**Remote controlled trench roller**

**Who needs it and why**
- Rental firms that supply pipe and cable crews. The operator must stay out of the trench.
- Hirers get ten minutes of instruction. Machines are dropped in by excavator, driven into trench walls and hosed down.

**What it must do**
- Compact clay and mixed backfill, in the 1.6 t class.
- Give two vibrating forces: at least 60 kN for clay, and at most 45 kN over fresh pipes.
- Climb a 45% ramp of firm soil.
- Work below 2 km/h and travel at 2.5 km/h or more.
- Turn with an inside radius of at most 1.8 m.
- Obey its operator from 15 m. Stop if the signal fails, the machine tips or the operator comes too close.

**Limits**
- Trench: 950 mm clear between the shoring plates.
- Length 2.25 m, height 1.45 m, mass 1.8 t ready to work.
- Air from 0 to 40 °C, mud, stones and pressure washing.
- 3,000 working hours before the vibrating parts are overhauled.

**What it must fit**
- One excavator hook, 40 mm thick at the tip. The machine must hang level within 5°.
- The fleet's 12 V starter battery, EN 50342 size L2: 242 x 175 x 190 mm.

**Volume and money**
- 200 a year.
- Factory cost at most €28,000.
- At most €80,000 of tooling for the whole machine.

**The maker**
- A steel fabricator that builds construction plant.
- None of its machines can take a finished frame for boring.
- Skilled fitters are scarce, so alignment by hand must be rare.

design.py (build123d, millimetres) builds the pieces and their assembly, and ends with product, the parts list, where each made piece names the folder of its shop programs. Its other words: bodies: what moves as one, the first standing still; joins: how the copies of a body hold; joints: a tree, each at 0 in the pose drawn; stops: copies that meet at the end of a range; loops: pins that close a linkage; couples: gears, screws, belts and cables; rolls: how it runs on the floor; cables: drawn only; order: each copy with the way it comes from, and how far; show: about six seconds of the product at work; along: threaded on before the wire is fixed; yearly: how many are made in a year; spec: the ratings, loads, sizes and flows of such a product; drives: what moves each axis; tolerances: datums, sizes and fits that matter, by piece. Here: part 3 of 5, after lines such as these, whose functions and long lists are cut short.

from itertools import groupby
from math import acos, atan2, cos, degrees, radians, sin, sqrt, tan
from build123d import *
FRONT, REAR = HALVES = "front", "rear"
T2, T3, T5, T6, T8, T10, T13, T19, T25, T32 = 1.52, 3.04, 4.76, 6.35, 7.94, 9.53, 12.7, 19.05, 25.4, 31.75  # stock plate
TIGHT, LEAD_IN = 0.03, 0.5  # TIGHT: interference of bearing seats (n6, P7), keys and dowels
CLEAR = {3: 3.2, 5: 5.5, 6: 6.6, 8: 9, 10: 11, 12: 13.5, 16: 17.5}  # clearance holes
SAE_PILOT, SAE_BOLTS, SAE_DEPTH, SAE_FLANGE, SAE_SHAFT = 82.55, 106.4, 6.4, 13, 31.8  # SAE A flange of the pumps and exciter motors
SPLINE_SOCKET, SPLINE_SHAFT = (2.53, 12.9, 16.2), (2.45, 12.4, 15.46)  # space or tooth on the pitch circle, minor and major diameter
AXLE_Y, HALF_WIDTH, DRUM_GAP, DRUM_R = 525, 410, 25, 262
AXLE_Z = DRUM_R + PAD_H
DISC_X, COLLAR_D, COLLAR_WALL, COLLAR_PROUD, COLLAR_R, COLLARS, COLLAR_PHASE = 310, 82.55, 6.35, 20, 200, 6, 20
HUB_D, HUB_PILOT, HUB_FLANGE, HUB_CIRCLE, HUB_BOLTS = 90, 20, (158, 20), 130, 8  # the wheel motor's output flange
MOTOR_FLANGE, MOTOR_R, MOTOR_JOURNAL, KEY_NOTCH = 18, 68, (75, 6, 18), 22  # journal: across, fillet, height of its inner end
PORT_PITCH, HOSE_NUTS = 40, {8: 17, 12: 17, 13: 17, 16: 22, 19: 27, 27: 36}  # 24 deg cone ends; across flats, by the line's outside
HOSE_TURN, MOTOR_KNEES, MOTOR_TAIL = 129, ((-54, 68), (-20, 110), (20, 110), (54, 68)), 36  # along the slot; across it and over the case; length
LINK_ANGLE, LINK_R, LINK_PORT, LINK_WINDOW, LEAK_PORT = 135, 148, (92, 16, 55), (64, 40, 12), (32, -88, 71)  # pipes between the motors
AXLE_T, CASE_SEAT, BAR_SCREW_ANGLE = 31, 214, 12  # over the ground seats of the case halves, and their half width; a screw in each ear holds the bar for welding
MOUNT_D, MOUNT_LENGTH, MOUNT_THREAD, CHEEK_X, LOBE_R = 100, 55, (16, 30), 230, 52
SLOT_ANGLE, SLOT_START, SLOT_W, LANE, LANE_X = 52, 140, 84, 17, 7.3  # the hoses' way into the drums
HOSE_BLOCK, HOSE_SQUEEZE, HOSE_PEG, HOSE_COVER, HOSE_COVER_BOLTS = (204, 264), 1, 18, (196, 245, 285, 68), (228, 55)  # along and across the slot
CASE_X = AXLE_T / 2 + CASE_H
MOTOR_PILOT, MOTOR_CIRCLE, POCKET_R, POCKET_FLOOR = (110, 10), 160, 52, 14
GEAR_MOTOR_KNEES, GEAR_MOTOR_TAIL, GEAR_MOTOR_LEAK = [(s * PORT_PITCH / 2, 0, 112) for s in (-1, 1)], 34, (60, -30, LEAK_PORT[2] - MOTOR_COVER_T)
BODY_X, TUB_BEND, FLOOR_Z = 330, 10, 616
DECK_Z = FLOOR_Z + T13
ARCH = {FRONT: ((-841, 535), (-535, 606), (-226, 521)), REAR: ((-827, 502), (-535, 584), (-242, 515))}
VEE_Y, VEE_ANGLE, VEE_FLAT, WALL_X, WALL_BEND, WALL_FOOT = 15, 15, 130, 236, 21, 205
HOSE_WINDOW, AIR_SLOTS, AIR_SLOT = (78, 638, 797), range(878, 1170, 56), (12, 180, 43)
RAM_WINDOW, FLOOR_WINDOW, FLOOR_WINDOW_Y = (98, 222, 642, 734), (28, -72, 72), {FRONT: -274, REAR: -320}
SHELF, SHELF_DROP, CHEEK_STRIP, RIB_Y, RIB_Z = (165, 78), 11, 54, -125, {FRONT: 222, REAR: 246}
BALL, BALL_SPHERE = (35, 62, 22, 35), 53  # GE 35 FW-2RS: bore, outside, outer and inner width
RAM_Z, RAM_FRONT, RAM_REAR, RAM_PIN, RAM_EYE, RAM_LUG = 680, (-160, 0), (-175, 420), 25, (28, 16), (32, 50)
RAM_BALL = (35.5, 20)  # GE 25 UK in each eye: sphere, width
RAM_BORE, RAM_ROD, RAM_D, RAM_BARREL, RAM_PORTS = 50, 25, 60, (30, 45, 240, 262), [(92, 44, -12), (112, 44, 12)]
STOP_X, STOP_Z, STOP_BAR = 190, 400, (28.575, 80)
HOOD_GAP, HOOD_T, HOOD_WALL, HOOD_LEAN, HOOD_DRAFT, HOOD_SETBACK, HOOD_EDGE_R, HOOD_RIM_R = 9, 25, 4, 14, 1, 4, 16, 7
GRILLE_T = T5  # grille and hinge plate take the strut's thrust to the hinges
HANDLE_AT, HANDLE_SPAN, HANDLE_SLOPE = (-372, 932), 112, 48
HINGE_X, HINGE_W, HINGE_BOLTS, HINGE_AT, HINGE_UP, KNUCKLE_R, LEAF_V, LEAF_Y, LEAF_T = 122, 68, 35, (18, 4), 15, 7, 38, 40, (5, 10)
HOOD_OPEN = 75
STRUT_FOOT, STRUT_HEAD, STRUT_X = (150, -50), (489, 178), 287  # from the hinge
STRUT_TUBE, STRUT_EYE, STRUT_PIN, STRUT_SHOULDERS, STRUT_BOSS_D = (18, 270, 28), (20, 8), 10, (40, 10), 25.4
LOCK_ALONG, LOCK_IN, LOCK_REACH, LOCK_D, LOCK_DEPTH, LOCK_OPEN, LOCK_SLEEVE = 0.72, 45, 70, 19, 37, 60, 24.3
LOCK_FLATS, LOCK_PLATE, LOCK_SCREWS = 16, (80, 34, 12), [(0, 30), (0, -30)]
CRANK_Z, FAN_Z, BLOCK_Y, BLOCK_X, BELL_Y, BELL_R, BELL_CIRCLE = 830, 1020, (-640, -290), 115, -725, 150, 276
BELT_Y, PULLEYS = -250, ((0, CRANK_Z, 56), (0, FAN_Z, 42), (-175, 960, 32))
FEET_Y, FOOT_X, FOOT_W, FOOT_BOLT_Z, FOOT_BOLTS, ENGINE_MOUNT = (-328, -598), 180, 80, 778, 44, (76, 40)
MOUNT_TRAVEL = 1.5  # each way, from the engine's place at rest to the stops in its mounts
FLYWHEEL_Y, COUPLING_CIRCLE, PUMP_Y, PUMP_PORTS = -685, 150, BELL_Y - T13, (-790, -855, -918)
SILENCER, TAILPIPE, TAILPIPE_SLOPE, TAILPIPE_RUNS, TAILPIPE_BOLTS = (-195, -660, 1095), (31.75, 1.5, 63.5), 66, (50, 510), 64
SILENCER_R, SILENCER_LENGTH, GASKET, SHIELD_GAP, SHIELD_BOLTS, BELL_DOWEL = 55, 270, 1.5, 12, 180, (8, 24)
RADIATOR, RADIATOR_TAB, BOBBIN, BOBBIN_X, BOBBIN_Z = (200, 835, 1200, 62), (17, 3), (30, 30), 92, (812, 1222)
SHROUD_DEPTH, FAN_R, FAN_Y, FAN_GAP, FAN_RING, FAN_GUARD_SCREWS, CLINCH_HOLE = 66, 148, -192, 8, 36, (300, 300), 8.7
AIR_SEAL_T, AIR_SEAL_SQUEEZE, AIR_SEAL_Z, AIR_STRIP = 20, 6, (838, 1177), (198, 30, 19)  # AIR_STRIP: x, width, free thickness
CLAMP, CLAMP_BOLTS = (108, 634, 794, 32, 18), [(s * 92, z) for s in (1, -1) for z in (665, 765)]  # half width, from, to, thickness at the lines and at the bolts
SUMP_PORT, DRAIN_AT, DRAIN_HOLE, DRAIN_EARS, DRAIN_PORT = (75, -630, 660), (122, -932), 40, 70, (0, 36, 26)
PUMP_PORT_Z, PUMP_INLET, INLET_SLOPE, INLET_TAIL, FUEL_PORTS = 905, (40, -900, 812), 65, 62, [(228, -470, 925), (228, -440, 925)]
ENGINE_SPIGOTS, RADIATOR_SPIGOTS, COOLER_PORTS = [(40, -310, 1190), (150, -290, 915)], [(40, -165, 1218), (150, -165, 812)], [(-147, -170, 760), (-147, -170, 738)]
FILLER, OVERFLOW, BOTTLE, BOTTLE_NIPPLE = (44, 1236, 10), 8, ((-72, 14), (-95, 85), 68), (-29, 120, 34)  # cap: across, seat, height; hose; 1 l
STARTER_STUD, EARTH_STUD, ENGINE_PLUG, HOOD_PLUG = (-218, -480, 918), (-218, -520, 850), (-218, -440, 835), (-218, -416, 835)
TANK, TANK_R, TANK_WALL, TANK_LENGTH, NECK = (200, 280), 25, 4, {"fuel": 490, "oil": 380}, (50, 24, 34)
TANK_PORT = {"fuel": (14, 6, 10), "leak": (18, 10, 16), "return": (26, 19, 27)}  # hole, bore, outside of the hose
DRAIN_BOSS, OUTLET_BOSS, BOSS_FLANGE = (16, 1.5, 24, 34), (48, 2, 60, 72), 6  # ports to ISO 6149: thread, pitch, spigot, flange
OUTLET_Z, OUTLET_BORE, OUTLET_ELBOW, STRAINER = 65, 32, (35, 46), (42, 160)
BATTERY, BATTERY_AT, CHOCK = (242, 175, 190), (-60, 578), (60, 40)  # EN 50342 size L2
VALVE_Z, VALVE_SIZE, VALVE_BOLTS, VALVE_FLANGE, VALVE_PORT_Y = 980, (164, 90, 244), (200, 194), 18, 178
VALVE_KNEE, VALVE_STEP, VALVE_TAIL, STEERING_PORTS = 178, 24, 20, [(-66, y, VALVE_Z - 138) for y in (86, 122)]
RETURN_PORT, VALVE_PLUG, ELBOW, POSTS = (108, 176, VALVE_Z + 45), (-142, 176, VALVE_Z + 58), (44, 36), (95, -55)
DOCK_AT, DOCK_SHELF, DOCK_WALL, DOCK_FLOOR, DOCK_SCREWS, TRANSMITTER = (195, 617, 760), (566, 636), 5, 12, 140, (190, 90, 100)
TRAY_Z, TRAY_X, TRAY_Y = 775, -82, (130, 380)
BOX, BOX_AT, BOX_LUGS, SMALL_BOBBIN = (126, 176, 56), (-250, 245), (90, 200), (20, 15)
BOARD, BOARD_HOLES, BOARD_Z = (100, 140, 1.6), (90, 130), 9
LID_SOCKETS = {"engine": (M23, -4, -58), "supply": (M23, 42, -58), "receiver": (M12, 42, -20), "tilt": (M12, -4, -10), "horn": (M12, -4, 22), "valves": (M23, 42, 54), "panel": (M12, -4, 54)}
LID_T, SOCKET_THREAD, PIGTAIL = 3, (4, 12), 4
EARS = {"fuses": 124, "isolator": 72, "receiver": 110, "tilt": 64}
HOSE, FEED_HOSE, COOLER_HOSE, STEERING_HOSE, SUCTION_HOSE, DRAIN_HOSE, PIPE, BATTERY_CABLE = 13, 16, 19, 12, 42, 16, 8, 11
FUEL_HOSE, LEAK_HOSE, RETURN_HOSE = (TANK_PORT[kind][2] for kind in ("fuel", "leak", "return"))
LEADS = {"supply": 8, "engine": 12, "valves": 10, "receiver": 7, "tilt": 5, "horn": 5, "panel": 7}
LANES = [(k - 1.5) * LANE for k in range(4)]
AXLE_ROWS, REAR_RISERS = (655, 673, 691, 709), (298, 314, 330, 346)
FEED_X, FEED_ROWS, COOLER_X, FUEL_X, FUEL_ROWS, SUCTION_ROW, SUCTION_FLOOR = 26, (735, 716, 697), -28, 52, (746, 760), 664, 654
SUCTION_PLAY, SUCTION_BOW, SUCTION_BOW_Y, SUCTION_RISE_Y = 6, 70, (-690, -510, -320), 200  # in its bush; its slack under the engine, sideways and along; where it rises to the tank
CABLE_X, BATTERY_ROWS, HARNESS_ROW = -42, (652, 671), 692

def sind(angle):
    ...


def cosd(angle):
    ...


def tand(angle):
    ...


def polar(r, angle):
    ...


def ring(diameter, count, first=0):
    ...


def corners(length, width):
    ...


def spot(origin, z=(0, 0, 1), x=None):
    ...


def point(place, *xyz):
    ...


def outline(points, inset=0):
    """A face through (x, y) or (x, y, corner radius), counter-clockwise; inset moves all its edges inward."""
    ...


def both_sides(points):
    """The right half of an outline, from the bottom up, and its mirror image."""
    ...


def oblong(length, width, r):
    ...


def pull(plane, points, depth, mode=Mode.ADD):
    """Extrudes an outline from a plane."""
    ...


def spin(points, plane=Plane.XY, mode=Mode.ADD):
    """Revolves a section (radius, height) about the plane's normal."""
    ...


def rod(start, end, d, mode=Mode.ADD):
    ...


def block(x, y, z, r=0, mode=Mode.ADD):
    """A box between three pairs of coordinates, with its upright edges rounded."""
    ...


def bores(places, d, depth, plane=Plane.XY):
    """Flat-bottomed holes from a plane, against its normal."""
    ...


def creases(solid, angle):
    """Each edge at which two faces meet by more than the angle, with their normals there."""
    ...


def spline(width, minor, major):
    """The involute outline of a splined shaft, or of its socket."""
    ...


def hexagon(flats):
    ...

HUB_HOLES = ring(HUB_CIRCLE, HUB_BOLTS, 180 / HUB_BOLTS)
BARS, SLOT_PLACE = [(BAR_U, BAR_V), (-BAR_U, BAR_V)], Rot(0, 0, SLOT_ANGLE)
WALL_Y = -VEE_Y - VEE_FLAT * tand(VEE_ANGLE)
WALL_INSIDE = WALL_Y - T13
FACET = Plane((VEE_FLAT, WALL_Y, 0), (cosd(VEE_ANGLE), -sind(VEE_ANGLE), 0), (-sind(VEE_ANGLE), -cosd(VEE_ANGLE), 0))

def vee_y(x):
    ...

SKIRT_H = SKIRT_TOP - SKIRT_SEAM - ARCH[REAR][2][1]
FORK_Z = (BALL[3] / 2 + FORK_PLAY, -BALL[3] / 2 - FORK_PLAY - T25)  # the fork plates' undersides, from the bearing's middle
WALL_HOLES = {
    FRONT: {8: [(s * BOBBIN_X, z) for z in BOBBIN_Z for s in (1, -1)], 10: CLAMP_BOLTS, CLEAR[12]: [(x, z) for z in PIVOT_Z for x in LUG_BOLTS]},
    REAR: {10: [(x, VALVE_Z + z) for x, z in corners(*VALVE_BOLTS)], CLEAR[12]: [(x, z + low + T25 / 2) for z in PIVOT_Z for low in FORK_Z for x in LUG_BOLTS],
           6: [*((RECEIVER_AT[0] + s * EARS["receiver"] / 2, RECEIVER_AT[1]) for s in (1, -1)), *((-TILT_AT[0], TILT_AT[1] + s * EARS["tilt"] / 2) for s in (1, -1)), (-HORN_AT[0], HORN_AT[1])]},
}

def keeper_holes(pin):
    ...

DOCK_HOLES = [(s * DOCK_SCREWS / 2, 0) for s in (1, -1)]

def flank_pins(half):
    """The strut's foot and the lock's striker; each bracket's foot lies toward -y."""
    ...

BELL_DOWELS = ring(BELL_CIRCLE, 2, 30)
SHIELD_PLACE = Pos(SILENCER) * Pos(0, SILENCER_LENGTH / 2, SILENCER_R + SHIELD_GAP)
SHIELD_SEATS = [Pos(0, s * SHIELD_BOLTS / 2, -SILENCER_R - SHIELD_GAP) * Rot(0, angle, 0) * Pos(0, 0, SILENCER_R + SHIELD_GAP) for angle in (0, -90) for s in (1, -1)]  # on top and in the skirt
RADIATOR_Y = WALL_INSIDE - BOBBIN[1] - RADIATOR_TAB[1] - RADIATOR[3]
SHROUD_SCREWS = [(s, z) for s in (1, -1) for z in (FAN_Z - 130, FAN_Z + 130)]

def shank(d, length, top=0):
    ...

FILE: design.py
def make_engine_mount():
    """A steel cap, with its stud under z = 0, hooks round the rim of a steel cup that holds the rubber; so it stops the engine up, down and sideways. Drawn loaded."""
    (d, height), gap, wall, rim = ENGINE_MOUNT, MOUNT_TRAVEL, 2.5, (12.5, 17.5)
    cap, cup = d / 2 - wall, d / 2 - 9
    with BuildPart() as mount:
        spin([(0, 0), (d / 2, 0, 3), (d / 2, rim[1] + gap + wall), (cup + gap, rim[1] + gap + wall), (cup + gap, rim[1] + gap), (cap, rim[1] + gap), (cap, rim[0] - gap), (18, rim[0] - gap),
              (18, rim[0]), (cap - gap, rim[0]), (cap - gap, rim[1]), (cup, rim[1]), (cup, height), (5, height), (5, height - 15), (0, height - 15)])
        shank(*MOTOR_MOUNT[2:])
    return mount.part


def make_ball_ring():
    bore, _, _, width = BALL
    with BuildPart() as inner:
        Sphere(BALL_SPHERE / 2)
        Cylinder(20.5, width)
        Cylinder(BALL[1] / 2, width, mode=Mode.INTERSECT)
        Cylinder(bore / 2, width, mode=Mode.SUBTRACT)
    return inner.part


def make_ball_seat():
    with BuildPart() as outer:
        Cylinder(BALL[1] / 2, BALL[2])
        Sphere(BALL_SPHERE / 2 + 0.03, mode=Mode.SUBTRACT)
    return outer.part


# ---------------------------------------------------------------- bought units


def fitting(end, way, d, length):
    """A hose fitting that ends at a point and looks along a direction."""
    tip = Plane(end, z_dir=way)
    rod(tip.offset(-length).origin, end, 0.8 * d)
    rod(tip.offset(-12).origin, end, d)


def hose_end(end, way, hose, length):
    """A stud with the swivel nut of a hose."""
    tip = Plane(end, z_dir=way)
    rod(tip.offset(-length).origin, end, hose + 1)
    pull(tip.offset(-15), hexagon(HOSE_NUTS[hose]), 14)


def elbow(foot, end, way, d):
    """An angled fitting that stands upright on its foot."""
    knee = Vector(foot[0], foot[1], end[2])
    rod(foot, knee + Vector(0, 0, 0.45 * d if end[2] > foot[2] else -0.45 * d), 0.9 * d)
    fitting(end, way, d, (Vector(end) - knee).length)


def toward(start, aim, length):
    return Vector(start) + (Vector(aim) - Vector(start)).normalized() * length


def swivel_end(foot, nut, knee, end, hose):
    """A stud with the 90 deg end of a hose, up to where its ferrule begins. It is drawn with the unit that it is screwed to"""
    with BuildPart(mode=Mode.PRIVATE) as swivel:
        hose_end(toward(foot, knee, nut), Vector(knee) - Vector(foot), hose, nut)
        rod(foot, knee, hose - 2)
        add(Pos(knee) * Solid.make_sphere(hose / 2 + 1))
        rod(knee, end, hose)
    return swivel.part


def upright(y):
    """The plane across the machine at y, with the machine's x and z; its normal is -y."""
    return Plane.XZ.offset(-y)


MOTOR_NOSE = DISC_X - T19 - HUB_FLANGE[1] - CASE_X
MOTOR_LANES = {1: {0: 0, 1: 1, 2: 2, 3: 3}, -1: {2: 1, 3: 2}}  # on the near and the far side: which knee each lane leads to
LINK_PORTS = [point(Rot(0, 0, LINK_ANGLE), LINK_PORT[0], s * LINK_PORT[1], LINK_PORT[2]) for s in (1, -1)]  # brake and leak oil


def motor_tails(side):
    """Each hose's lane, its knee and the end of its tail, along and across the slot and over the case."""
    for lane, k in MOTOR_LANES[side].items():
        knee = Vector(HOSE_TURN, *MOTOR_KNEES[k])
        yield lane, knee, toward(knee, (HOSE_TURN, LANES[lane], LANE_X - CASE_X), MOTOR_TAIL)


def make_wheel_motor(side):
    """The near motor (1) takes the axle's brake and leak hoses; the far one (-1) is piped to it, and takes the exciter motor's leak oil."""
    (pilot, depth), (journal, blend, floor), nose, slot = MOTOR_PILOT, MOTOR_JOURNAL, MOTOR_NOSE - 2, lambda *p: point(SLOT_PLACE, *p)
    bore, race = journal / 2 + 0.04, journal / 2 + 15
    with BuildPart() as motor:
        spin([(0, -90), (49, -90, 5), (49, -depth), (pilot / 2 - 0.1, -depth), (pilot / 2 - 0.1, 0), (MOTOR_R, 0), (MOTOR_R, nose, 5), (bore + blend + 1, nose), (bore + blend + 1, nose - blend),
              (bore, nose - blend), (bore, floor + 20.2), (race, floor + 20.2), (race, floor), (0, floor)])
        pull(Plane.XY, [(*p, 16) for p in ring(MOTOR_CIRCLE + 32 * sqrt(2), 4)], MOTOR_FLANGE)
        bores(ring(MOTOR_CIRCLE, 4), CLEAR[12], MOTOR_FLANGE, Plane.XY.offset(MOTOR_FLANGE))
        for angle, z in ((SLOT_ANGLE, MOTOR_KNEES[1][1]), (LINK_ANGLE, LINK_PORT[2])):
            pull(Plane((*polar(MOTOR_R - 13, angle), z), (0, 0, 1), polar(1, angle)), oblong(32, 68, 8), 18)
        for _, knee, end in motor_tails(side):
            foot = Vector(MOTOR_R - 2, knee.Y, knee.Z) if abs(knee.Y) <= PORT_PITCH / 2 else toward((0, 0, knee.Z), knee, MOTOR_R - 2)
            add(swivel_end(slot(*foot), 28, slot(*knee), slot(*end), HOSE))
        for port in LINK_PORTS:
            hose_end(port, polar(1, LINK_ANGLE), PIPE, 22)
        if side < 0:
            hose_end((-LEAK_PORT[0], *LEAK_PORT[1:]), (0, -1, 0), PIPE, 34)
            mirror(about=Plane.YZ, mode=Mode.REPLACE)
    return motor.part


def make_wheel_shaft():
    """Forged with its flange, whose notches let a key reach the motor's screws. 
    A drum's 22 kN bend it by 29 MPa, by 52 on two rows of pads, and by 105 on a stone under the inner row."""
    (journal, blend, floor), (d, t) = MOTOR_JOURNAL, HUB_FLANGE
    r, end, seat = journal / 2, floor + 0.1, MOTOR_NOSE + t
    with BuildPart() as shaft:
        spin([(0, end), (r + 14, end), (r + 14, end + 20), (r, end + 20), (r, MOTOR_NOSE, blend), (d / 2, MOTOR_NOSE), (d / 2, seat, 1), (HUB_D / 2, seat), (HUB_D / 2, seat + HUB_PILOT - 1),
              (HUB_D / 2 - 1, seat + HUB_PILOT), (HUB_D / 2 - 10, seat + HUB_PILOT), (HUB_D / 2 - 14, seat + 8), (0, seat + 8)])
        bores(HUB_HOLES, 12, t, Plane.XY.offset(seat))
        bores(ring(MOTOR_CIRCLE, 4), KEY_NOTCH, t, Plane.XY.offset(seat))
    return shaft.part


def sae_flange():
    """SAE A two-bolt flange on z = 0, with its pilot below."""
    pull(Plane.XY, [(*p, r) for p, r in zip([(82, 0), (0, 62), (-82, 0), (0, -62)], (14, 46, 14, 46))], SAE_FLANGE)
    rod((0, 0, 0.2 - SAE_DEPTH), (0, 0, 0), SAE_PILOT - 0.05)
    bores(ring(SAE_BOLTS, 2), CLEAR[10], SAE_FLANGE, Plane.XY.offset(SAE_FLANGE))


def shaft_room():
    spin([(0, -SAE_DEPTH), (9.04, -SAE_DEPTH), (9.04, 19.95), (18.04, 19.95), (18.04, 40.05), (0, 40.05)], mode=Mode.SUBTRACT)


def make_splined_shaft():
    with BuildPart() as shaft:
        spin([(0, -12), (9, -12), (9, 20), (18, 20), (18, 40), (0, 40)])
        pull(Plane.XY.offset(-SAE_SHAFT), spline(*SPLINE_SHAFT), SAE_SHAFT - 12)
    return shaft.part


GEAR_MOTOR_WAY = Vector(polar(1, 180 - SLOT_ANGLE))


def make_exciter_motor():
    with BuildPart() as motor:
        sae_flange()
        block((-38, 38), (-62, 38), (SAE_FLANGE, 78), 16)
        block((-40, 40), (-64, 40), (78, 96), 14)
        for knee in GEAR_MOTOR_KNEES:
            end = Vector(knee) + GEAR_MOTOR_WAY * GEAR_MOTOR_TAIL
            elbow((*knee[:2], 96), tuple(end), GEAR_MOTOR_WAY, HOSE + 2)
            hose_end(end, GEAR_MOTOR_WAY, HOSE, 20)
        hose_end(GEAR_MOTOR_LEAK, (1, 0, 0), PIPE, 24)
        shaft_room()
    return motor.part


PUMP_PLACE = spot((0, PUMP_Y, CRANK_Z), (0, -1, 0), (0, 0, 1))
FEED_PORTS = [(54, y, PUMP_PORT_Z) for y in PUMP_PORTS]
INLET_WAY = Vector(0, cosd(INLET_SLOPE), -sind(INLET_SLOPE))
SUCTION_PORT = Vector(PUMP_INLET) + INLET_WAY * INLET_TAIL


def make_pump():
    """Three gear pumps in a row with one inlet; x is up."""
    local = lambda p: tuple(Plane(PUMP_PLACE).to_local_coords(Vector(p)))
    with BuildPart() as pump:
        sae_flange()
        block((-38, 38), (-38, 38), (SAE_FLANGE, PUMP_Y - PUMP_PORTS[-1] + 36), 12)
        for x, y, z in FEED_PORTS:
            along = PUMP_Y - y
            block((-41, 41), (-46, 46), (along - 24, along + 24), 14)
            rod(local((x - 30, y, CRANK_Z)), local((x - 30, y, z + 10)), FEED_HOSE + 3)
            hose_end(local((x, y, z)), (0, -1, 0), FEED_HOSE, 30)
        x, y, z = PUMP_INLET
        rod(local((x - 30, y, z)), local((x + 24, y, z)), SUCTION_HOSE + 6)
        fitting(local(SUCTION_PORT), Vector(local(SUCTION_PORT)) - Vector(local(PUMP_INLET)), SUCTION_HOSE + 3, INLET_TAIL)
        shaft_room()
    return pump.part


def make_coupling():
    length = FLYWHEEL_Y - BELL_Y - 3
    with BuildPart() as coupling:
        spin([(0, 0), (88, 0), (88, 8), (56, 8, 4), (50, 24, 4), (25, 24), (25, length), (0, length)])
        pull(Plane.XY, spline(*SPLINE_SOCKET), length, Mode.SUBTRACT)
        bores(ring(COUPLING_CIRCLE, 6), CLEAR[8], 8, Plane.XY.offset(8))
    return coupling.part


RAM_WAY = Vector(RAM_FRONT) - Vector(RAM_REAR)
RAM_PLACE = spot((*RAM_REAR, RAM_Z), x=RAM_WAY)


def ram_eye(x):
    """It tilts 5 deg each way on its ball, so the lugs of the two frames may lie 35 mm out of level."""
    r, width = RAM_EYE
    rod((x, 0, -width / 2), (x, 0, width / 2), 2 * r)
    add(Pos(x, 0) * Solid.make_sphere(RAM_BALL[0] / 2 + 0.03), mode=Mode.SUBTRACT)


def make_eye_ball():
    sphere, width = RAM_BALL
    with BuildPart() as ball:
        Sphere(sphere / 2)
        Cylinder(sphere, width, mode=Mode.INTERSECT)
        Cylinder(RAM_PIN / 2, width, mode=Mode.SUBTRACT)
    return ball.part


def make_cylinder_barrel():
    base, floor, gland, end = RAM_BARREL
    with BuildPart() as barrel:
        spin([(0, base + 8), (RAM_D / 2, base + 8, 3), (RAM_D / 2, end, 3), (RAM_ROD / 2 + 0.04, end), (RAM_ROD / 2 + 0.04, gland), (RAM_BORE / 2, gland), (RAM_BORE / 2, floor), (0, floor)], Plane.YZ)
        block((19, base + 9), (-18, 18), (1 - RAM_EYE[1] / 2, RAM_EYE[1] / 2 - 1))
        ram_eye(0)
        block((floor + 1, floor + 25), (RAM_BORE / 2 + 1, 56), (-24, 24), 3)  # both ports lie at the base
        rod((floor + 12, 28, 19), (gland - 10, 28, 19), 10)  # pipe to the rod's side
        for port in RAM_PORTS:
            hose_end(port, (1, 0, 0), STEERING_HOSE, port[0] - floor - 20)
    return barrel.part


def make_cylinder_rod():
    end, piston = RAM_WAY.length, 128
    with BuildPart() as piston_rod:
        spin([(0, piston), (RAM_BORE / 2 - 0.04, piston), (RAM_BORE / 2 - 0.04, piston + 25), (RAM_ROD / 2, piston + 25), (RAM_ROD / 2, end - 46), (7.5, end - 38), (7.5, end - 20), (0, end - 20)], Plane.YZ)
        ram_eye(end)
    return piston_rod.part


ENGINE_TAPS = [Plane((s * BLOCK_X, y + b * FOOT_BOLTS / 2, FOOT_BOLT_Z), z_dir=(s, 0, 0)) for s in (1, -1) for y in FEET_Y for b in (1, -1)]
ENGINE_TAPS += [Plane((x, BELL_Y, CRANK_Z + z), z_dir=(0, -1, 0)) for x, z in ring(BELL_CIRCLE, 6)]
SILENCER_TAPS = [Plane(Vector(SILENCER) + Vector(x, 0, 0), z_dir=(0, -1, 0)) for x, _ in ring(TAILPIPE_BOLTS, 2)]
SILENCER_TAPS += [Plane(SHIELD_PLACE * seat) for seat in SHIELD_SEATS]


def make_engine():
    """Three-cylinder diesel as delivered, in the machine's coordinates."""
    (rear, front), (_, fan, alternator), (top, bottom) = BLOCK_Y, PULLEYS, ENGINE_SPIGOTS
    with BuildPart() as engine:
        pull(upright(front), both_sides([(BLOCK_X, 745, 8), (BLOCK_X, 890, 30), (88, 930, 30), (88, 1010)]), front - rear)  # crankcase
        block((-98, 98), (rear + 20, front - 40), (682, 745), 22)  # sump
        elbow((SUMP_PORT[0], SUMP_PORT[1] + 40, 684), SUMP_PORT, (0, -1, 0), DRAIN_HOSE + 3)
        block((-98, 98), (rear + 14, front - 8), (1010, 1085), 14)  # head
        pull(upright(front - 45), both_sides([(62, 1085), (54, 1140, 18)]), 275)  # rocker cover
        rod((0, -560, 1135), (0, -560, 1158), 42)  # oil filler
        spin([(0, 0), (BELL_R, 0, 12), (BELL_R, rear - BELL_Y), (BELL_R - 21, rear - BELL_Y), (BELL_R - 21, 8), (0, 8)], Plane((0, rear, CRANK_Z), z_dir=(0, -1, 0)))
        rod((0, front, fan[1]), (0, BELT_Y - 12, fan[1]), 76)  # water pump
        elbow((top[0], top[1] - 30, 1080), top, (0, 1, 0), 32)  # thermostat
        rod((60, front - 20, 960), (bottom[0], bottom[1], 960), 30)
        fitting(bottom, (0, 0, -1), 32, 62)
        rod((alternator[0], BELT_Y - 12, alternator[1]), (alternator[0], -390, alternator[1]), 105)
        block((-140, -80), (-370, -300), (935, 955))
        rod((-165, rear - 5, 855), (-165, -470, 855), 84)  # starter
        rod((-178, -590, STARTER_STUD[2]), (-178, -470, STARTER_STUD[2]), 54)
        block((-170, -100), (rear - 4, rear + 16), (820, 890))
        block((-196, -110), (-456, -404), (819, 851), 4)  # socket of the engine's own wiring
        for stud, d in ((STARTER_STUD, 13), (EARTH_STUD, 13), (ENGINE_PLUG, 20), (HOOD_PLUG, 12)):
            fitting(stud, (-1, 0, 0), d, 26)
        rod((-118, -600, 1045), (-118, -400, 1045), 50)  # exhaust manifold
        rod((-118, -480, 1045), (SILENCER[0], -480, SILENCER[2]), 40)
        spin([(0, 0), (SILENCER_R, 0, 4), (SILENCER_R, SILENCER_LENGTH, 12), (0, SILENCER_LENGTH)], Plane(SILENCER, z_dir=(0, 1, 0)))
        for tap in SILENCER_TAPS[2:]:
            rod(tap.origin, tap.offset(-SHIELD_GAP - 3).origin, 20)
        spin([(0, 0), (66, 0, 10), (66, 50), (62, 52), (62, 250, 10), (0, 250)], Plane((172, -650, 1120), z_dir=(0, 1, 0)))  # air cleaner
        rod((172, -440, 1120), (80, -440, 1050), 44)
        block((80, 242), (-500, -410), (950, 1008), 10)  # injection pump with lift pump and filter
        for port in FUEL_PORTS:
            fitting(port, (0, 0, -1), 12, 28)
        spin([(0, 0), (36, 0), (36, 85, 12), (0, 85)], Plane((BLOCK_X - 2, -465, 835), z_dir=(1, 0, 0)))  # oil filter
        for (x, z, _), d, depth in zip(PULLEYS, (45, 16, 16), (rear - 10, front, -320)):
            rod((x, BELT_Y, z), (x, depth, z), d + 0.08, Mode.SUBTRACT)
        rod(SILENCER, Vector(SILENCER) + Vector(0, 60, 0), TAILPIPE[0] - 2 * TAILPIPE[1], Mode.SUBTRACT)
        bores([(x, CRANK_Z + z) for x, z in BELL_DOWELS], BELL_DOWEL[0] - TIGHT / 2, BELL_DOWEL[1] / 2, upright(BELL_Y))
        for taps, d in ((ENGINE_TAPS, 10), (SILENCER_TAPS, 8)):
            for tap in taps:
                bores([(0, 0)], d, 2.2 * d, tap)
    return engine.part


def pulley_place(k):
    """On a pulley's axis in the belt's plane; z points to the flywheel."""
    return spot((PULLEYS[k][0], BELT_Y, PULLEYS[k][1]), (0, -1, 0), (0, 0, 1))


def pulley(k):
    r = PULLEYS[k][2]
    return [(r + 6, -8), (r + 6, -5.2), (r, -5.2), (r, 5.2), (r + 6, 5.2), (r + 6, 8)]


FLYWHEEL_Z = BELT_Y - FLYWHEEL_Y


def make_crankshaft():
    back = BELT_Y - BLOCK_Y[0] + 8.1
    with BuildPart() as crank:
        spin([(0, -8), *pulley(0), (30, 8), (30, BELT_Y - BLOCK_Y[1] - 0.1), (22.5, BELT_Y - BLOCK_Y[1] - 0.1), (22.5, back), (40, back), (40, back + 3), (125, back + 3), (125, FLYWHEEL_Z), (0, FLYWHEEL_Z)])
        bores(ring(COUPLING_CIRCLE, 6), 8, 18, Plane.XY.offset(FLYWHEEL_Z))
    return crank.part


def make_fan():
    z = BELT_Y - FAN_Y
    with BuildPart() as fan:
        spin([(0, z - 14), (46, z - 14, 4), (46, z + 14, 4), (18, z + 14), (18, -8), *pulley(1), (14, 8), (14, 11.9), (8, 11.9), (8, 39), (0, 39)])
        for k in range(6):
            pull(Plane(Pos(0, 0, z) * Rot(0, 0, 60 * k) * Rot(22, 0, 0) * Pos(0, 0, -1.5)), [(38, -16), (FAN_R - 1, -32, 14), (FAN_R - 1, 32, 14), (38, 16)], 3)
    return fan.part


def make_alternator_rotor():
    with BuildPart() as rotor:
        spin([(0, -8), *pulley(2), (14, 8), (14, 11.9), (8, 11.9), (8, 69), (0, 69)])
    return rotor.part


def make_fan_belt():
    wheels, runs = [(Vector(x, z), r) for x, z, r in PULLEYS], []
    for (a, ra), (b, rb) in zip(wheels, wheels[1:] + wheels[:1]):
        runs.append((b - a).normalized().rotate(Axis.Z, -degrees(acos((ra - rb) / (b - a).length))))
    tips = [(*tuple(at + (runs[k - 1] + runs[k]) * (r / (1 + runs[k - 1].dot(runs[k]))))[:2], r) for k, (at, r) in enumerate(wheels)]
    with BuildPart() as belt:
        extrude(upright(BELT_Y) * (outline(tips, -6) - outline(tips)), 5, both=True)
    return belt.part


SHROUD_PLACE = spot((0, RADIATOR_Y - SHROUD_DEPTH, FAN_Z), (0, 1, 0), (-1, 0, 0))
RADIATOR_TAPS = [Plane((s * RADIATOR[0], RADIATOR_Y + 25, z), z_dir=(s, 0, 0)) for s, z in SHROUD_SCREWS]
FILLER_AT = Vector(RADIATOR_SPIGOTS[0][0], RADIATOR_Y + RADIATOR[3] - 28, FILLER[1])  # on the top hose's elbow, so that it is the circuit's highest point
OVERFLOW_PORT = FILLER_AT + Vector(40, 0, -6)
BOTTLE_PLACE = spot((RADIATOR[0] + T2, RADIATOR_Y + 25, FAN_Z), (1, 0, 0), (0, 1, 0))
BOTTLE_HOLES = [(0, z - FAN_Z) for s, z in SHROUD_SCREWS if s > 0]


def make_radiator():
    """Water and oil cores side by side, in the machine's coordinates."""
    half, low, high, depth = RADIATOR
    back, (tab, t) = RADIATOR_Y + depth, RADIATOR_TAB
    with BuildPart() as radiator:
        block((-half, half), (RADIATOR_Y, back), (low, high), 3)
        add([Pos(x, RADIATOR_Y - 1, low + 30) * Solid.make_box(9, depth + 2, high - low - 60) for x in range(22 - half, half - 25, 15)], mode=Mode.SUBTRACT)
        for x, z in WALL_HOLES[FRONT][8]:
            near, far = (-14, 50) if z < low else (-50, 14)
            pull(upright(back + t), [(x + a, z + b, 8) for a, b in ((-tab, near), (tab, near), (tab, far), (-tab, far))], t)
            bores([(x, z)], CLEAR[8], t, upright(back))
        for x, y, z in RADIATOR_SPIGOTS:
            elbow((x, FILLER_AT.Y, min(max(z, low + 2), high - 2)), (x, y, z), (0, -1, 0), 30)
        for (x, y, z), run, root in zip(COOLER_PORTS, (18, 42), (RADIATOR_Y + 16, back - 16)):
            add(swivel_end((x - run, root, low + 6), 28, (x - run, y, z), (x, y, z), COOLER_HOSE))
        cap, seat, height = FILLER
        spin([(0, high - 2), (16, high - 2), (16, seat), (cap / 2, seat), (cap / 2, seat + height, 4), (0, seat + height)], Plane((FILLER_AT.X, FILLER_AT.Y, 0)))
        fitting(OVERFLOW_PORT, (1, 0, 0), OVERFLOW + 1, 30)
        for tap in RADIATOR_TAPS:
            bores([(0, 0)], 6, 14, tap)
    return radiator.part


def make_expansion_bottle():
    """Takes the 0.2 l that the coolant grows, and gives it back through a dip tube. It hangs on two of the shroud's screws; its inside isn't drawn"""
    (along, up, depth), (x, y, z) = BOTTLE, BOTTLE_NIPPLE
    with BuildPart() as bottle:
        block(along, up, (0, depth), 14)
        fillet(bottle.faces().sort_by(Axis.Z)[-1].edges(), 10)
        pull(Plane.XY, oblong(22, 2 * BOTTLE_HOLES[1][1] + 22, 10), 3)
        bores(BOTTLE_HOLES, CLEAR[6], 3, Plane.XY.offset(3))
        spin([(0, 0), (15, 0), (15, 6), (18, 6), (18, 20, 3), (0, 20)], Plane((x, up[1], z), z_dir=(0, 1, 0)))
        fitting(BOTTLE_NIPPLE, (0, 1, 0), OVERFLOW + 1, y - up[1])
    return bottle.part


def valve_port(column, row):
    """Four columns and six rows look toward the tail, where a spanner reaches them under the open hood."""
    return Vector((column - 1.5) * PORT_PITCH, VALVE_PORT_Y, VALVE_Z + (row - 2.5) * PORT_PITCH)


def riser(column, row, x, z):
    """The way of a hose from a level run at x, z up to a port: its corner, and the end and the knee of its fitting. Each row's knees stand behind those below."""
    port, y = valve_port(column, row), VALVE_KNEE + VALVE_STEP * row
    corner, knee = Vector(x, y, z), Vector(port.X, y, port.Z)
    return corner, toward(knee, corner, VALVE_TAIL), knee


FRONT_RISERS = {(lane, s): riser(1.5 + s / 2, 3 - lane, s * LANE_X, z) for lane, z in enumerate(AXLE_ROWS) for s in (1, -1)}
FEED_RISERS = [riser(3, row, FEED_X, z) for row, z in enumerate(FEED_ROWS, 1)]
COOLER_RISERS = [riser(0, row, COOLER_X, z) for row, (_, _, z) in enumerate(COOLER_PORTS, 2)]
REAR_PORTS = {(lane, s): valve_port(1.5 + s * (0.5 + lane % 2), 4 + lane // 2) for lane in range(4) for s in (1, -1)}
LEAK_RETURN = (*RETURN_PORT[:2], DECK_Z + TANK[1] + ELBOW[0])


def make_valve_block():
    """Manifold with its valves, flow dividers and return filter, in the machine's coordinates."""
    (width, depth, height), face, (x, _, z) = VALVE_SIZE, -WALL_INSIDE, RETURN_PORT
    half, back, ears = width / 2, face + depth, [(a, VALVE_Z + b) for a, b in corners(*VALVE_BOLTS)]
    with BuildPart() as valves:
        block((-half, half), (face, back), (VALVE_Z - height / 2, VALVE_Z + height / 2), 3)
        for _, level in ears[:2]:
            pull(Plane((0, face, level), (1, 0, 0), (0, 1, 0)), oblong(VALVE_BOLTS[0] + 30, 30, 8), VALVE_FLANGE)
        bores(ears, CLEAR[10], VALVE_FLANGE, upright(face))
        for y, row in ((face + y, row) for y in (25, 65) for row in range(4)):
            rod((-half, y, VALVE_PLUG[2] - 38 * row), (VALVE_PLUG[0], y, VALVE_PLUG[2] - 38 * row), 34)  # coil
        block((VALVE_PLUG[0] - 10, VALVE_PLUG[0] + 10), (face + 12, back - 2), (VALVE_PLUG[2] - 126, VALVE_PLUG[2] + 14), 3)  # wiring rail
        fitting(VALVE_PLUG, (0, 1, 0), 18, 28)
        block((half, half + 46), (face + 12, back - 6), (VALVE_Z - 78, z - 28), 8)  # flow dividers
        block((half, x + 24), (face + 32, back), (z - 33, z + 33), 4)  # filter head
        spin([(0, 0), (38, 0), (38, 115, 12), (0, 115)], Plane((x + 24, back - 16, z), z_dir=(1, 0, 0)))
        hose_end(RETURN_PORT, (0, 1, 0), RETURN_HOSE, 26)
        hose_end(LEAK_RETURN, (0, 1, 0), LEAK_HOSE, 32)
        for port in REAR_PORTS.values():
            hose_end(port, (0, 1, 0), HOSE, 27)
        for port in STEERING_PORTS:
            hose_end(port, (0, 0, -1), STEERING_HOSE, 18)
        rising = ((FRONT_RISERS.values(), HOSE), (FEED_RISERS, FEED_HOSE), (COOLER_RISERS, COOLER_HOSE))
        add([swivel_end((knee.X, back - 2, knee.Z), 18, knee, end, hose) for risers, hose in rising for _, end, knee in risers])
    return valves.part


def make_hose_block():
    """Rubber in three layers, which lies in the axle plate's slot with a peg in each cover; drawn as one and free"""
    start, end = HOSE_BLOCK
    with BuildPart() as clamp:
        block(HOSE_BLOCK, (-SLOT_W / 2, SLOT_W / 2), (-(AXLE_T + HOSE_SQUEEZE) / 2, (AXLE_T + HOSE_SQUEEZE) / 2))
        rod(*((sum(HOSE_BLOCK) / 2, 0, s * (AXLE_T / 2 + T6)) for s in (1, -1)), HOSE_PEG)
        bores([(lane, s * LANE_X) for lane in LANES for s in (1, -1)], HOSE, end - start, Plane.YZ.offset(end))
    return clamp.part


CROSSING = [(HOSE, [(s * LANE_X, z) for z in AXLE_ROWS for s in (1, -1)]), (FEED_HOSE, [(FEED_X, z) for z in FEED_ROWS]), (SUCTION_HOSE + SUCTION_PLAY, [(PUMP_INLET[0], SUCTION_ROW)]),
            (FUEL_HOSE, [(FUEL_X, z) for z in FUEL_ROWS]), (COOLER_HOSE, [(COOLER_X, z) for _, _, z in COOLER_PORTS]), (BATTERY_CABLE, [(CABLE_X, z) for z in BATTERY_ROWS]),
            (LEADS["engine"], [(CABLE_X, HARNESS_ROW)])]


def make_hose_clamp():
    """Keeps the lines that cross the joint apart, and grips all but the suction hose, which slides in a smooth bush."""
    (half, low, high, t, ear), wall = CLAMP, upright(WALL_INSIDE)
    with BuildPart() as clamp:
        pull(wall, both_sides([(half, low, 20), (half, high, 20)]), ear)
        pull(wall, both_sides([(HOSE_WINDOW[0] - 6, low, 8), (HOSE_WINDOW[0] - 6, high, 8)]), t)
        bores(CLAMP_BOLTS, CLEAR[10], ear, wall.offset(ear))
        for d, places in CROSSING:
            bores(places, d, t, wall.offset(t))
    return clamp.part


def spout(start, end):
    """A cock with its square for a key, and a capped hose tail."""
    way = 1 if end > start else -1
    spin([(0, start), (8, start), (8, end - 24 * way), (6, end - 24 * way), (6, end - 12 * way), (8, end - 12 * way), (8, end, 3), (0, end)])
    rod((-11, 0, end - 32 * way), (16, 0, end - 32 * way), 12)


def make_drain_valve():
    """Stands on the floor at the end of the sump's hose; its spout looks down ahead of the drums."""
    with BuildPart() as valve:
        pull(Plane.XY, oblong(DRAIN_EARS + 20, DRAIN_HOLE + 10, 12), 4)
        bores([(s * DRAIN_EARS / 2, 0) for s in (1, -1)], CLEAR[6], 4, Plane.XY.offset(4))
        elbow((0, 0, 4), DRAIN_PORT, (0, 1, 0), DRAIN_HOSE + 3)
        spout(0, -86)
    return valve.part


def plug_profile(hole):
    """A rubber plug, 1 mm over its hole, with a bead that springs out under the tank's wall."""
    r = hole / 2
    return [(r - 0.6, -12), (r + 1.2, -TANK_WALL - 1), (r + 0.5, -TANK_WALL), (r + 0.5, 0)]


def make_tank_elbow(kind):
    """Pushed into the tank's wall with its grommet; its dip tube reaches down to 30 mm above the floor, and its outlet, drawn with the hose's end and clip, looks along x."""
    hole, bore, hose = TANK_PORT[kind]
    with BuildPart() as outlet:
        spin([(0, 30 - TANK[1]), (hole / 2 - 0.6, 30 - TANK[1]), *plug_profile(hole), (hole / 2 + 6, 0), (hole / 2 + 6, 5), (0, 5)])
        elbow((0, 0, 5), (ELBOW[1], 0, ELBOW[0]), (1, 0, 0), hose + 3)
        rod((0, 0, -TANK[1]), (0, 0, ELBOW[0] + bore / 2 + 0.5), bore + 0.4, Mode.SUBTRACT)
        rod((0, 0, ELBOW[0]), (ELBOW[1], 0, ELBOW[0]), bore, Mode.SUBTRACT)
    return outlet.part


def make_oil_elbow():
    """The tank's flooded outlet, set by its lock nut; z points out of its boss, and its tail, drawn with the hose's end and clip, looks along x."""
    (d, length), (knee, tail), r = STRAINER, OUTLET_ELBOW, OUTLET_BOSS[0] / 2
    with BuildPart() as outlet:
        spin([(0, -length), (d / 2, -length), (d / 2, -2 * BOSS_FLANGE), (r, -2 * BOSS_FLANGE), (r, BOSS_FLANGE), (d / 2, BOSS_FLANGE), (d / 2, knee + d / 2, 4), (0, knee + d / 2)])
        pull(Plane.XY.offset(BOSS_FLANGE), hexagon(55), 8)
        fitting((tail, 0, knee), (1, 0, 0), SUCTION_HOSE + 3, tail)
        rod((0, 0, -length), (0, 0, knee + OUTLET_BORE / 2 + 0.5), OUTLET_BORE + 0.4, Mode.SUBTRACT)
        rod((0, 0, knee), (tail, 0, knee), OUTLET_BORE, Mode.SUBTRACT)
    return outlet.part


def make_filler_cap():
    with BuildPart() as cap:
        spin([(0, -12), *plug_profile(NECK[2]), (30, 0), (30, 20, 5), (0, 20)])
        bores(ring(66, 10), 10, 20, Plane.XY.offset(20))
    return cap.part


def make_battery():
    length, width, height = BATTERY
    with BuildPart() as battery:
        block((-length / 2, length / 2), (-width / 2, width / 2), (0, height), 6)
        fillet(battery.faces().sort_by(Axis.Z)[-1].edges(), 4)
        for s in (1, -1):
            block((s * (POSTS[0] - 30), s * length), (-width, POSTS[1] + 28), (height - 24, height), 5, Mode.SUBTRACT)
            rod((s * POSTS[0], POSTS[1], height - 24), (s * POSTS[0], POSTS[1], height - 2), 26)
    return battery.part


def make_enclosure():
    length, width, height = BOX
    with BuildPart() as box:
        block((-length / 2, length / 2), (-width / 2, width / 2), (0, height), 8)
        block((3 - length / 2, length / 2 - 3), (3 - width / 2, width / 2 - 3), (3, height), 5, Mode.SUBTRACT)
        for x, y in LID_SCREWS:
            rod((x, y, 0), (x, y, height), 11)
        for x, y in corners(*BOARD_HOLES):
            rod((x, y, 0), (x, y, BOARD_Z), 7)
        for x, y in corners(*BOX_LUGS):
            block((x - 11, x + 11), (y * 0.86, y * 1.11), (0, 3), 5)
        bores(corners(*BOX_LUGS), CLEAR[6], 3, Plane.XY.offset(3))
        bores(corners(*BOARD_HOLES), 3, 6.5, Plane.XY.offset(BOARD_Z))
        bores(LID_SCREWS, 3, 10, Plane.XY.offset(height))
    return box.part


LID_SCREWS = corners(BOX[0] - 13, BOX[1] - 13)

def make_enclosure_lid():
    """With its sealed sockets, each coded for its own plug."""
    low, high = (LID_T + z for z in SOCKET_THREAD)
    with BuildPart() as lid:
        block((-BOX[0] / 2, BOX[0] / 2), (-BOX[1] / 2, BOX[1] / 2), (0, LID_T), 8)
        bores(LID_SCREWS, CLEAR[3], LID_T, Plane.XY.offset(LID_T))
        for (d, _, nut, _), x, y in LID_SOCKETS.values():
            spin([(0, -6), (d / 2 - 1, -6), (d / 2 - 1, LID_T), (nut / 2 + 1, LID_T), (nut / 2 + 1, low - 1), (d / 2, low - 1), (d / 2, high), (0, high)], Plane((x, y, 0)))
            bores([(x, y)], PIGTAIL + 1, high + 6, Plane.XY.offset(high))
    return lid.part


def make_harness_plug(size):
    """Straight, with a coupling nut and a cable gland; z = 0 is the lid's face."""
    (d, _, nut, height), (low, high) = size, SOCKET_THREAD
    with BuildPart() as plug:
        spin([(d / 2, low), (nut / 2, low), (nut / 2, high + 8), (nut / 2 - 1, high + 8), (nut / 2 - 1, 0.75 * height), (nut / 2 - 2, 0.75 * height), (nut / 2 - 2, height, 1), (0, height), (0, high), (d / 2, high)])
    return plug.part


def eared_case(length, width, height, span):
    """A sealed case with two ears for M6, which lie along y."""
    block((-length / 2, length / 2), (-width / 2, width / 2), (0, height), 5)
    block((-10, 10), (-span / 2 - 8, span / 2 + 8), (0, 4), 7)
    bores([(0, span / 2), (0, -span / 2)], CLEAR[6], 4, Plane.XY.offset(4))


FUSE_TERMINALS, FUSE_INLET = [(0, -43), (19, 43), (-19, 43)], (-20, 62, 16)  # on top: to the controller, earth, to the dock; from the battery switch
ISOLATOR_TERMINALS = [(-15, 43, 16), (15, 43, 16), (-5, -41, 16)]  # battery, and one pole each for the engine and the fuse box


def make_fuse_box():
    with BuildPart() as fuses:
        eared_case(56, 104, 40, EARS["fuses"])
        block((-29, 29), (-34, 34), (30, 58), 4)
        for x, y in FUSE_TERMINALS:
            fitting((x, y, 56), (0, 0, 1), 13, 17)
        fitting(FUSE_INLET, (0, 1, 0), 12, 14)
    return fuses.part


def make_isolator():
    """Its key stands alone on top, and turns 90 deg. The studs lie on its back, inside the housing, and the cables leave sideways through boots."""
    with BuildPart() as isolator:
        block((-26, 26), (-31, 31), (0, 44), 5)
        block((-EARS["isolator"] / 2 - 8, EARS["isolator"] / 2 + 8), (-10, 10), (0, 4), 7)
        bores(ring(EARS["isolator"], 2), CLEAR[6], 4, Plane.XY.offset(4))
        rod((0, 0, 44), (0, 0, 54), 22)
        block((-5, 5), (-24, 24), (54, 74), 4)
        for x, y, z in ISOLATOR_TERMINALS:
            fitting((x, y, z), (0, y, 0), 16, 14)
    return isolator.part


def make_receiver():
    with BuildPart() as receiver:
        eared_case(84, 90, 42, EARS["receiver"])
        rod((41, -28, 24), (80, -28, 24), 10)
        fitting((0, 22, 58), (0, 0, 1), 15, 17)
    return receiver.part


def make_transmitter():
    """Two sticks and the stop button, behind a guard rail."""
    length, width, height = TRANSMITTER
    with BuildPart() as case:
        block((-length / 2, length / 2), (-width / 2, width / 2), (0, height), 14)
        fillet(case.faces().sort_by(Axis.Z)[-1].edges(), 5)
        for x in (-48, 48):
            spin([(0, 0), (17, 0), (6, 16), (4, 16), (4, 32), (9, 36), (9, 48, 5), (0, 48)], Plane((x, 8, height)))
        spin([(0, 0), (9, 0), (9, 12), (15, 12), (15, 22, 6), (0, 22)], Plane((0, 8, height)))
        pull(Plane.XZ.offset(22), [(-76, height), (-66, height), (-66, height + 46, 8), (66, height + 46, 8), (66, height), (76, height), (76, height + 56, 18), (-76, height + 56, 18)], 10)
    return case.part


DOCK_PLUG = (-TRANSMITTER[0] / 2 - DOCK_WALL - 8, 25, 30)


def make_dock():
    """A rubber cradle with charging contacts; its lips spring over the transmitter's shoulders."""
    (length, width, height), wall, floor = TRANSMITTER, DOCK_WALL, DOCK_FLOOR
    end, top = length / 2, floor + height
    with BuildPart() as dock:
        block((-end - wall, end + wall), (-width / 2 - wall, width / 2 + wall), (0, floor + 30), 14 + wall)
        for s in (1, -1):
            pull(Plane.XZ.offset(-25), [(s * x, z) for x, z in ((end, floor), (end + wall, floor), (end + wall, top + 8), (end + 1, top + 8), (end - 3, top + 2), (end - 3, top), (end, top - 2))][::s], 50)
        block((-end, end), (-width / 2, width / 2), (floor, floor + 31), 14, Mode.SUBTRACT)
        bores(DOCK_HOLES, CLEAR[6], floor, Plane.XY.offset(floor))
        bores(DOCK_HOLES, 20, floor - 6, Plane.XY.offset(floor))
        rod(DOCK_PLUG, Vector(DOCK_PLUG) + Vector(10, 0, 0), 10)
    return dock.part


HOOD_SWITCH_PLUG = (0, 0, -T6 - 38)


def make_hood_switch():
    """Screwed into a buffer tab from below, by a 13 mm socket, before its lead is plugged in on its axis. The shut hood holds its plunger down."""
    with BuildPart() as switch:
        spin([(0, -T6 - 26), (6, -T6 - 26, 1), (6, -T6), (3, -T6), (3, 2), (2, 2), (2, SMALL_BOBBIN[1]), (0, SMALL_BOBBIN[1])])
        pull(Plane.XY.offset(-T6 - 8), hexagon(13), 8)
        fitting(HOOD_SWITCH_PLUG, (0, 0, -1), 9, 14)
    return switch.part


def make_tilt_switch():
    with BuildPart() as switch:
        eared_case(38, 44, 26, EARS["tilt"])
        fitting((0, 0, 42), (0, 0, 1), 12, 17)
    return switch.part


def make_horn():
    with BuildPart() as horn:
        block((-10, 10), (-10, 62), (0, 4), 8)
        spin([(0, 0), (9, 0), (9, 16), (26, 16, 4), (30, 30), (42, 32, 2), (42, 44, 3), (14, 44), (12, 48), (0, 48)], Plane((0, 54, 0)))
        fitting((0, 54, 62), (0, 0, 1), 12, 15)
        bores([(0, 0)], CLEAR[6], 4, Plane.XY.offset(4))
    return horn.part


def make_panel_switch(head):
    """For a 22 mm hole; the head stands on z = 0, the contacts lie below."""
    with BuildPart() as switch:
        spin([(0, -52), (9, -52), (9, -16), (11, -16), (11, 0), *head, (0, head[-1][1])])
    return switch.part


# ---------------------------------------------------------------- fittings of the hoods

LEAF = Rot(90 - HOOD_LEAN, 0, 0)  # the end plate's axes, seen from the hinge
LEAF_BACK, LEAF_UP = HINGE_AT[0] * cosd(HOOD_LEAN) - HINGE_AT[1] * sind(HOOD_LEAN) - HOOD_T - GRILLE_T, LEAF_V - HINGE_AT[0] * sind(HOOD_LEAN) - HINGE_AT[1] * cosd(HOOD_LEAN)
LEAF_TAPS = [Plane(LEAF * Pos(s * HINGE_BOLTS / 2, LEAF_UP, LEAF_BACK)) for s in (1, -1)]


def make_fixed_leaf():
    half, floor = HINGE_W / 2, -HINGE_UP
    with BuildPart() as leaf:
        block((-half, half), (-3, LEAF_Y + 11), (floor, floor + LEAF_T[0]), 2)
        for s in (1, -1):
            block((s * half / 2, s * half), (-3, 3), (floor, 0))
            rod((s * half / 2, 0, 0), (s * half, 0, 0), 2 * KNUCKLE_R)
        rod((-half, 0, 0), (half, 0, 0), 8)
        bores([(s * HINGE_BOLTS / 2, LEAF_Y) for s in (1, -1)], CLEAR[8], LEAF_T[0], Plane.XY.offset(floor + LEAF_T[0]))
    return leaf.part


def make_moving_leaf():
    half = HINGE_W / 4 - 0.2
    with BuildPart() as leaf:
        pull(Plane(LEAF).offset(LEAF_BACK - LEAF_T[1]), both_sides([(half, -3), (half, 8), (HINGE_W / 2 - 4, 14), (HINGE_W / 2 - 4, LEAF_UP + 12, 5)]), LEAF_T[1])
        pull(Plane(LEAF).offset(LEAF_BACK), oblong(2 * half, 6, 0), -LEAF_BACK)
        rod((-half, 0, 0), (half, 0, 0), 2 * KNUCKLE_R)
        pull(Plane(Rot(-HOOD_OPEN, 0, 0) * Plane.YZ.location).offset(-half), [(-3, 0), (-6.5, 0), (-12, -HINGE_UP), (-7, -HINGE_UP)], 2 * half)  # heel that meets the shelf
        rod((-half, 0, 0), (half, 0, 0), 8.1, Mode.SUBTRACT)
        for tap in LEAF_TAPS:
            bores([(0, 0)], 8, LEAF_T[1], tap)
    return leaf.part


STRUT_WAY = Vector(0, *STRUT_HEAD) - Vector(0, *STRUT_FOOT)
STRUT_STROKE = (Vector(0, *STRUT_HEAD).rotate(Axis.X, HOOD_OPEN) - Vector(0, *STRUT_FOOT)).length - STRUT_WAY.length


def strut_eye(x):
    """A swivel eye, which lets its pin cock by 6 deg; its ball is drawn as a waisted bore"""
    (d, width), r = STRUT_EYE, STRUT_PIN / 2 + 0.1
    spin([(r + 0.6, -width / 2), (d / 2, -width / 2), (d / 2, width / 2), (r + 0.6, width / 2), (r, 0.5), (r, -0.5)], Plane((x, 0, 0)))


def make_strut_rod():
    """Its eye is the origin; the piston meets the tube's end when the hood is open."""
    piston = STRUT_WAY.length - STRUT_TUBE[2] - STRUT_TUBE[1] + 10 + STRUT_STROKE
    with BuildPart() as piston_rod:
        spin([(0, 7), (3.9, 7), (3.9, piston), (7.45, piston), (7.45, piston + 12), (0, piston + 12)], Plane.YZ)
        strut_eye(0)
    return piston_rod.part


def make_strut_tube():
    d, length, neck = STRUT_TUBE
    end = STRUT_WAY.length - neck
    with BuildPart() as tube:
        spin([(3.95, end - length), (d / 2, end - length, 2), (d / 2, end, 3), (3.9, end), (3.9, end + neck - 7), (0, end + neck - 7), (0, end - 4), (7.5, end - 4), (7.5, end - length + 10), (3.95, end - length + 10)], Plane.YZ)
        strut_eye(STRUT_WAY.length)
    return tube.part


def make_lock_case():
    with BuildPart() as case:
        spin([(7, 0.1 - LOCK_DEPTH), (LOCK_D / 2, 0.1 - LOCK_DEPTH), (LOCK_D / 2, 0), (14, 0), (14, 4, 2), (8, 4), (8, -6), (7, -6)])
        for s in (1, -1):
            block((s * LOCK_FLATS / 2, s * LOCK_D), (-LOCK_D, LOCK_D), (-LOCK_DEPTH, -8), mode=Mode.SUBTRACT)
    return case.part


def make_lock_barrel():
    with BuildPart() as barrel:
        spin([(0, -LOCK_DEPTH), (6.95, -LOCK_DEPTH), (6.95, -5.95), (7.95, -5.95), (7.95, 4), (0, 4)])
        block((-4, 4), (-4, 4), (0.2 - LOCK_DEPTH - T3, -LOCK_DEPTH))
        block((-4.5, 4.5), (-1, 1), (-4, 4), mode=Mode.SUBTRACT)
        rod((0, 0, -LOCK_DEPTH - T3), (0, 0, 12 - LOCK_DEPTH), 6, Mode.SUBTRACT)
    return barrel.part


HANDLE_FOOT = 10


def make_handle():
    half = HANDLE_SPAN / 2
    with BuildPart() as handle:
        pull(Plane.XZ.offset(-10), [(-half - 12, 0), (12 - half, 0), (14 - half, 28, 10), (half - 14, 28, 10), (half - 12, 0), (half + 12, 0), (half + 8, 41, 20), (-half - 8, 41, 20)], 20)
        fillet([edge for edge, *_ in creases(handle.solid(), 35) if (edge @ 0.5).Z > 1], 3)
        bores([(half, 0), (-half, 0)], CLEAR[6], 50, Plane.XY.offset(50))
        bores([(half, 0), (-half, 0)], 11.5, 50, Plane.XY.offset(50 + HANDLE_FOOT))
    return handle.part


# ---------------------------------------------------------------- places, in the order of assembly

AT, BODIES, JOINS, JOINTS, STOPS, LOOPS, COUPLES, DRIVES, WHEELS = {}, {"front frame": []}, [], [], [], [], [], [], []
HERE, OVER = Location(), Rot(0, 180, 0)
TURN = {FRONT: HERE, REAR: Rot(0, 0, 180)}
AXLE = spot((0, -AXLE_Y, AXLE_Z), (1, 0, 0), (0, 1, 0))


def listed(vector):
    return [round(v, 4) for v in Vector(vector)]


def heading(at, way):
    return listed(point(at, *way) - at.position)


class Group:
    """Pieces that are put together in order, most of them on one body. A move leads from a piece's place outward, in the piece's own axes;
    a plain number is a move along its z."""

    def __init__(self, name, body):
        self.name, self.body, self.steps = name, body, []

    def place(self, piece, at, body=None):
        AT.setdefault(piece, []).append(at)
        name = f"{piece}-{len(AT[piece])}"
        BODIES.setdefault(body or self.body, []).append(name)
        return name

    def step(self, names, at, *moves):
        path = [heading(at, move if isinstance(move, tuple) else (0, 0, move)) for move in moves]
        way = {"path": path} if len(path) > 1 else {"from": listed(Vector(path[0]).normalized()), "travel": round(Vector(path[0]).length, 1)} if path else {}
        self.steps.append({"put": names} | way)

    def put(self, piece, places, *moves, body=None, **joins):
        """Copies that come the same way share a step. Gives their names."""
        places = [places] if isinstance(places, Location) else list(places)
        names = [self.place(piece, at, body) for at in places]
        for _, batch in groupby(zip(names, places), lambda copy: [heading(copy[1], m if isinstance(m, tuple) else (0, 0, m)) for m in moves]):
            batch = list(batch)
            self.step([name for name, _ in batch], batch[0][1], *moves)
        JOINS.extend([name, other, kind] for kind, others in joins.items() for other in others for name in names)
        return names

    def unit(self, parts, at, *moves):
        """The parts of one bought unit, each (piece, place, body)."""
        names = [self.place(*part) for part in parts]
        self.step(names, at, *moves)
        return names

    def take(self, group, at, *moves):
        self.steps.append({"group": group.name, "steps": group.steps})
        self.step([f"@{group.name}"], at, *moves)


def on(at, places, z=0):
    return [at * Pos(x, y, z) for x, y in places]


def hinge(name, parent, at, way=(0, 0, 1), **more):
    JOINTS.append({"name": name, "type": "hinge", "on": parent, "moves": name, "at": listed(at.position), "axis": heading(at, way)} | more)


def slide(name, parent, at, ends):
    JOINTS.append({"name": name, "type": "slide", "on": parent, "moves": name, "at": listed(at.position), "axis": heading(at, (1, 0, 0)), "range": ends})


def pin_and_keeper(group, piece, d, at):
    group.put(piece, at, 110)
    group.put("Keeper", at * Pos(0, keeper_holes(d)[0][1]), (70, 0, 0))
    group.put("Bolt M8x16", on(at, keeper_holes(d), T6), 30)


def weldment(half):
    """A frame, MAG-welded in a jig and painted; then the windows get their trim, and the pivot's plates are bolted to the wall's masked face."""
    frame, at, name = Group(f"{half} weldment", f"{half} frame"), TURN[half], half.title()
    tub = frame.put(f"{name} tub", at)
    wall = frame.put(f"{name} wall", at, 1100, weld=tub)
    floor = frame.put(f"{name} floor", at * Pos(0, 0, FLOOR_Z), 700, weld=tub + wall)
    cheeks = frame.put("Cheek", [at * spot((x, 0, 0), (1, 0, 0), (0, 1, 0)) for x in (CHEEK_X - T13, -CHEEK_X)], (0, -450, 0), weld=floor + wall)
    frame.put("Wall rib", at * Pos(0, 0, RIB_Z[half]), -40, weld=wall + cheeks)
    frame.put("Hinge shelf", shelf_place(half), 550, weld=tub)
    frame.put("Buffer tab", buffer_places(half), (-40, 0, 0), 500, weld=tub)
    if half == FRONT:
        frame.put("Buffer tab", HOOD_SWITCH_PLACE, (-40, 0, 0), 500, weld=tub)
        frame.put("Lock stud", LOCK_STUDS[:2], 40, weld=cheeks[1:])
        frame.put("Steering lug", [Pos(*RAM_FRONT, z) for z in RAM_LUG_Z], (0, 100, 0), weld=wall)
        blocks = [Pos(s * STOP_X, vee_y(STOP_X), STOP_Z) * Rot(0, 0, -s * VEE_ANGLE) * Pos(0, STOP_BAR[0] / 2) for s in (1, -1)]
        frame.put("Steering stop", blocks, (0, 120, 0), weld=wall)
    else:
        frame.put("Lock stud", LOCK_STUDS[2], 40, weld=cheeks[:1])
        frame.put("Lifting eye", spot((-T19 / 2, 0, 0), (1, 0, 0), (0, 1, 0)), (-100, 0, 0), weld=wall)
        frame.put("Corner skirt", [at * Pos(0, 0, ARCH[REAR][2][1] + SKIRT_H / 2) * side for side in (HERE, OVER)], (100, 100, 0), weld=tub + wall)
        anchor = frame.put("Anchor", spot((RAM_REAR[0], RAM_REAR[1] + RAM_LUG[1], DECK_Z), (0, 1, 0), (-1, 0, 0)), (0, 650, 0), weld=floor)
        frame.put("Anchor lug", [Pos(*RAM_REAR, z) * at for z in RAM_LUG_Z], 650, weld=anchor)
        frame.put("Chock", CHOCKS, (0, 650, 0), weld=floor)
        frame.put("Tray", Pos(0, 0, TRAY_Z), 550, weld=tub)
        frame.put("Dock shelf", Pos(DOCK_AT), 550, weld=tub)
    frame.put("Pin boss", [at * pin * Pos(0, 0, -T8) for pin in flank_pins(half)], -40, weld=tub)
    frame.put("Pin bracket", [at * pin * Pos(0, 0, -T8 - STRUT_SHOULDERS[0]) for pin in flank_pins(half)], -60, weld=tub)
    frame.put("Floor trim", at * Pos(0, FLOOR_WINDOW_Y[half], FLOOR_Z), 700, snap=floor)
    if half == FRONT:
        frame.put("Tongue", PIVOTS, (0, 100, 0))
        frame.put("Air seal", [Pos(0, 0, z) for z in AIR_SEAL_Z], (0, -60, 0), glue=wall)
        middle, run = (sum(AIR_SEAL_Z) + AIR_SEAL_T) / 2, (AIR_STRIP[0] - VEE_FLAT) / cosd(VEE_ANGLE) + T13 * tand(VEE_ANGLE)
        strips = [side * FACET.offset(T13).location * Pos(run, 0) * Rot(0, 180, 90) for side in (HERE, OVER)]
        frame.put("Air strip", [Pos(0, 0, middle) * strip for strip in strips], -60, glue=wall)
    else:
        frame.put("Wall trim", at * upright(WALL_Y).location * Pos(0, sum(HOSE_WINDOW[1:]) / 2), -40, snap=wall)
        # The two plates of a fork are tightened with their pin through both.
        frame.put("Fork plate", [at * pivot * Pos(0, 0, z + T25 / 2) for pivot in PIVOTS for z in FORK_Z], (0, 100, 0))
    frame.put("Bolt M12x35", on(at * upright(WALL_INSIDE).location, WALL_HOLES[half][CLEAR[12]]), 120, (0, -450, 0))
    return frame
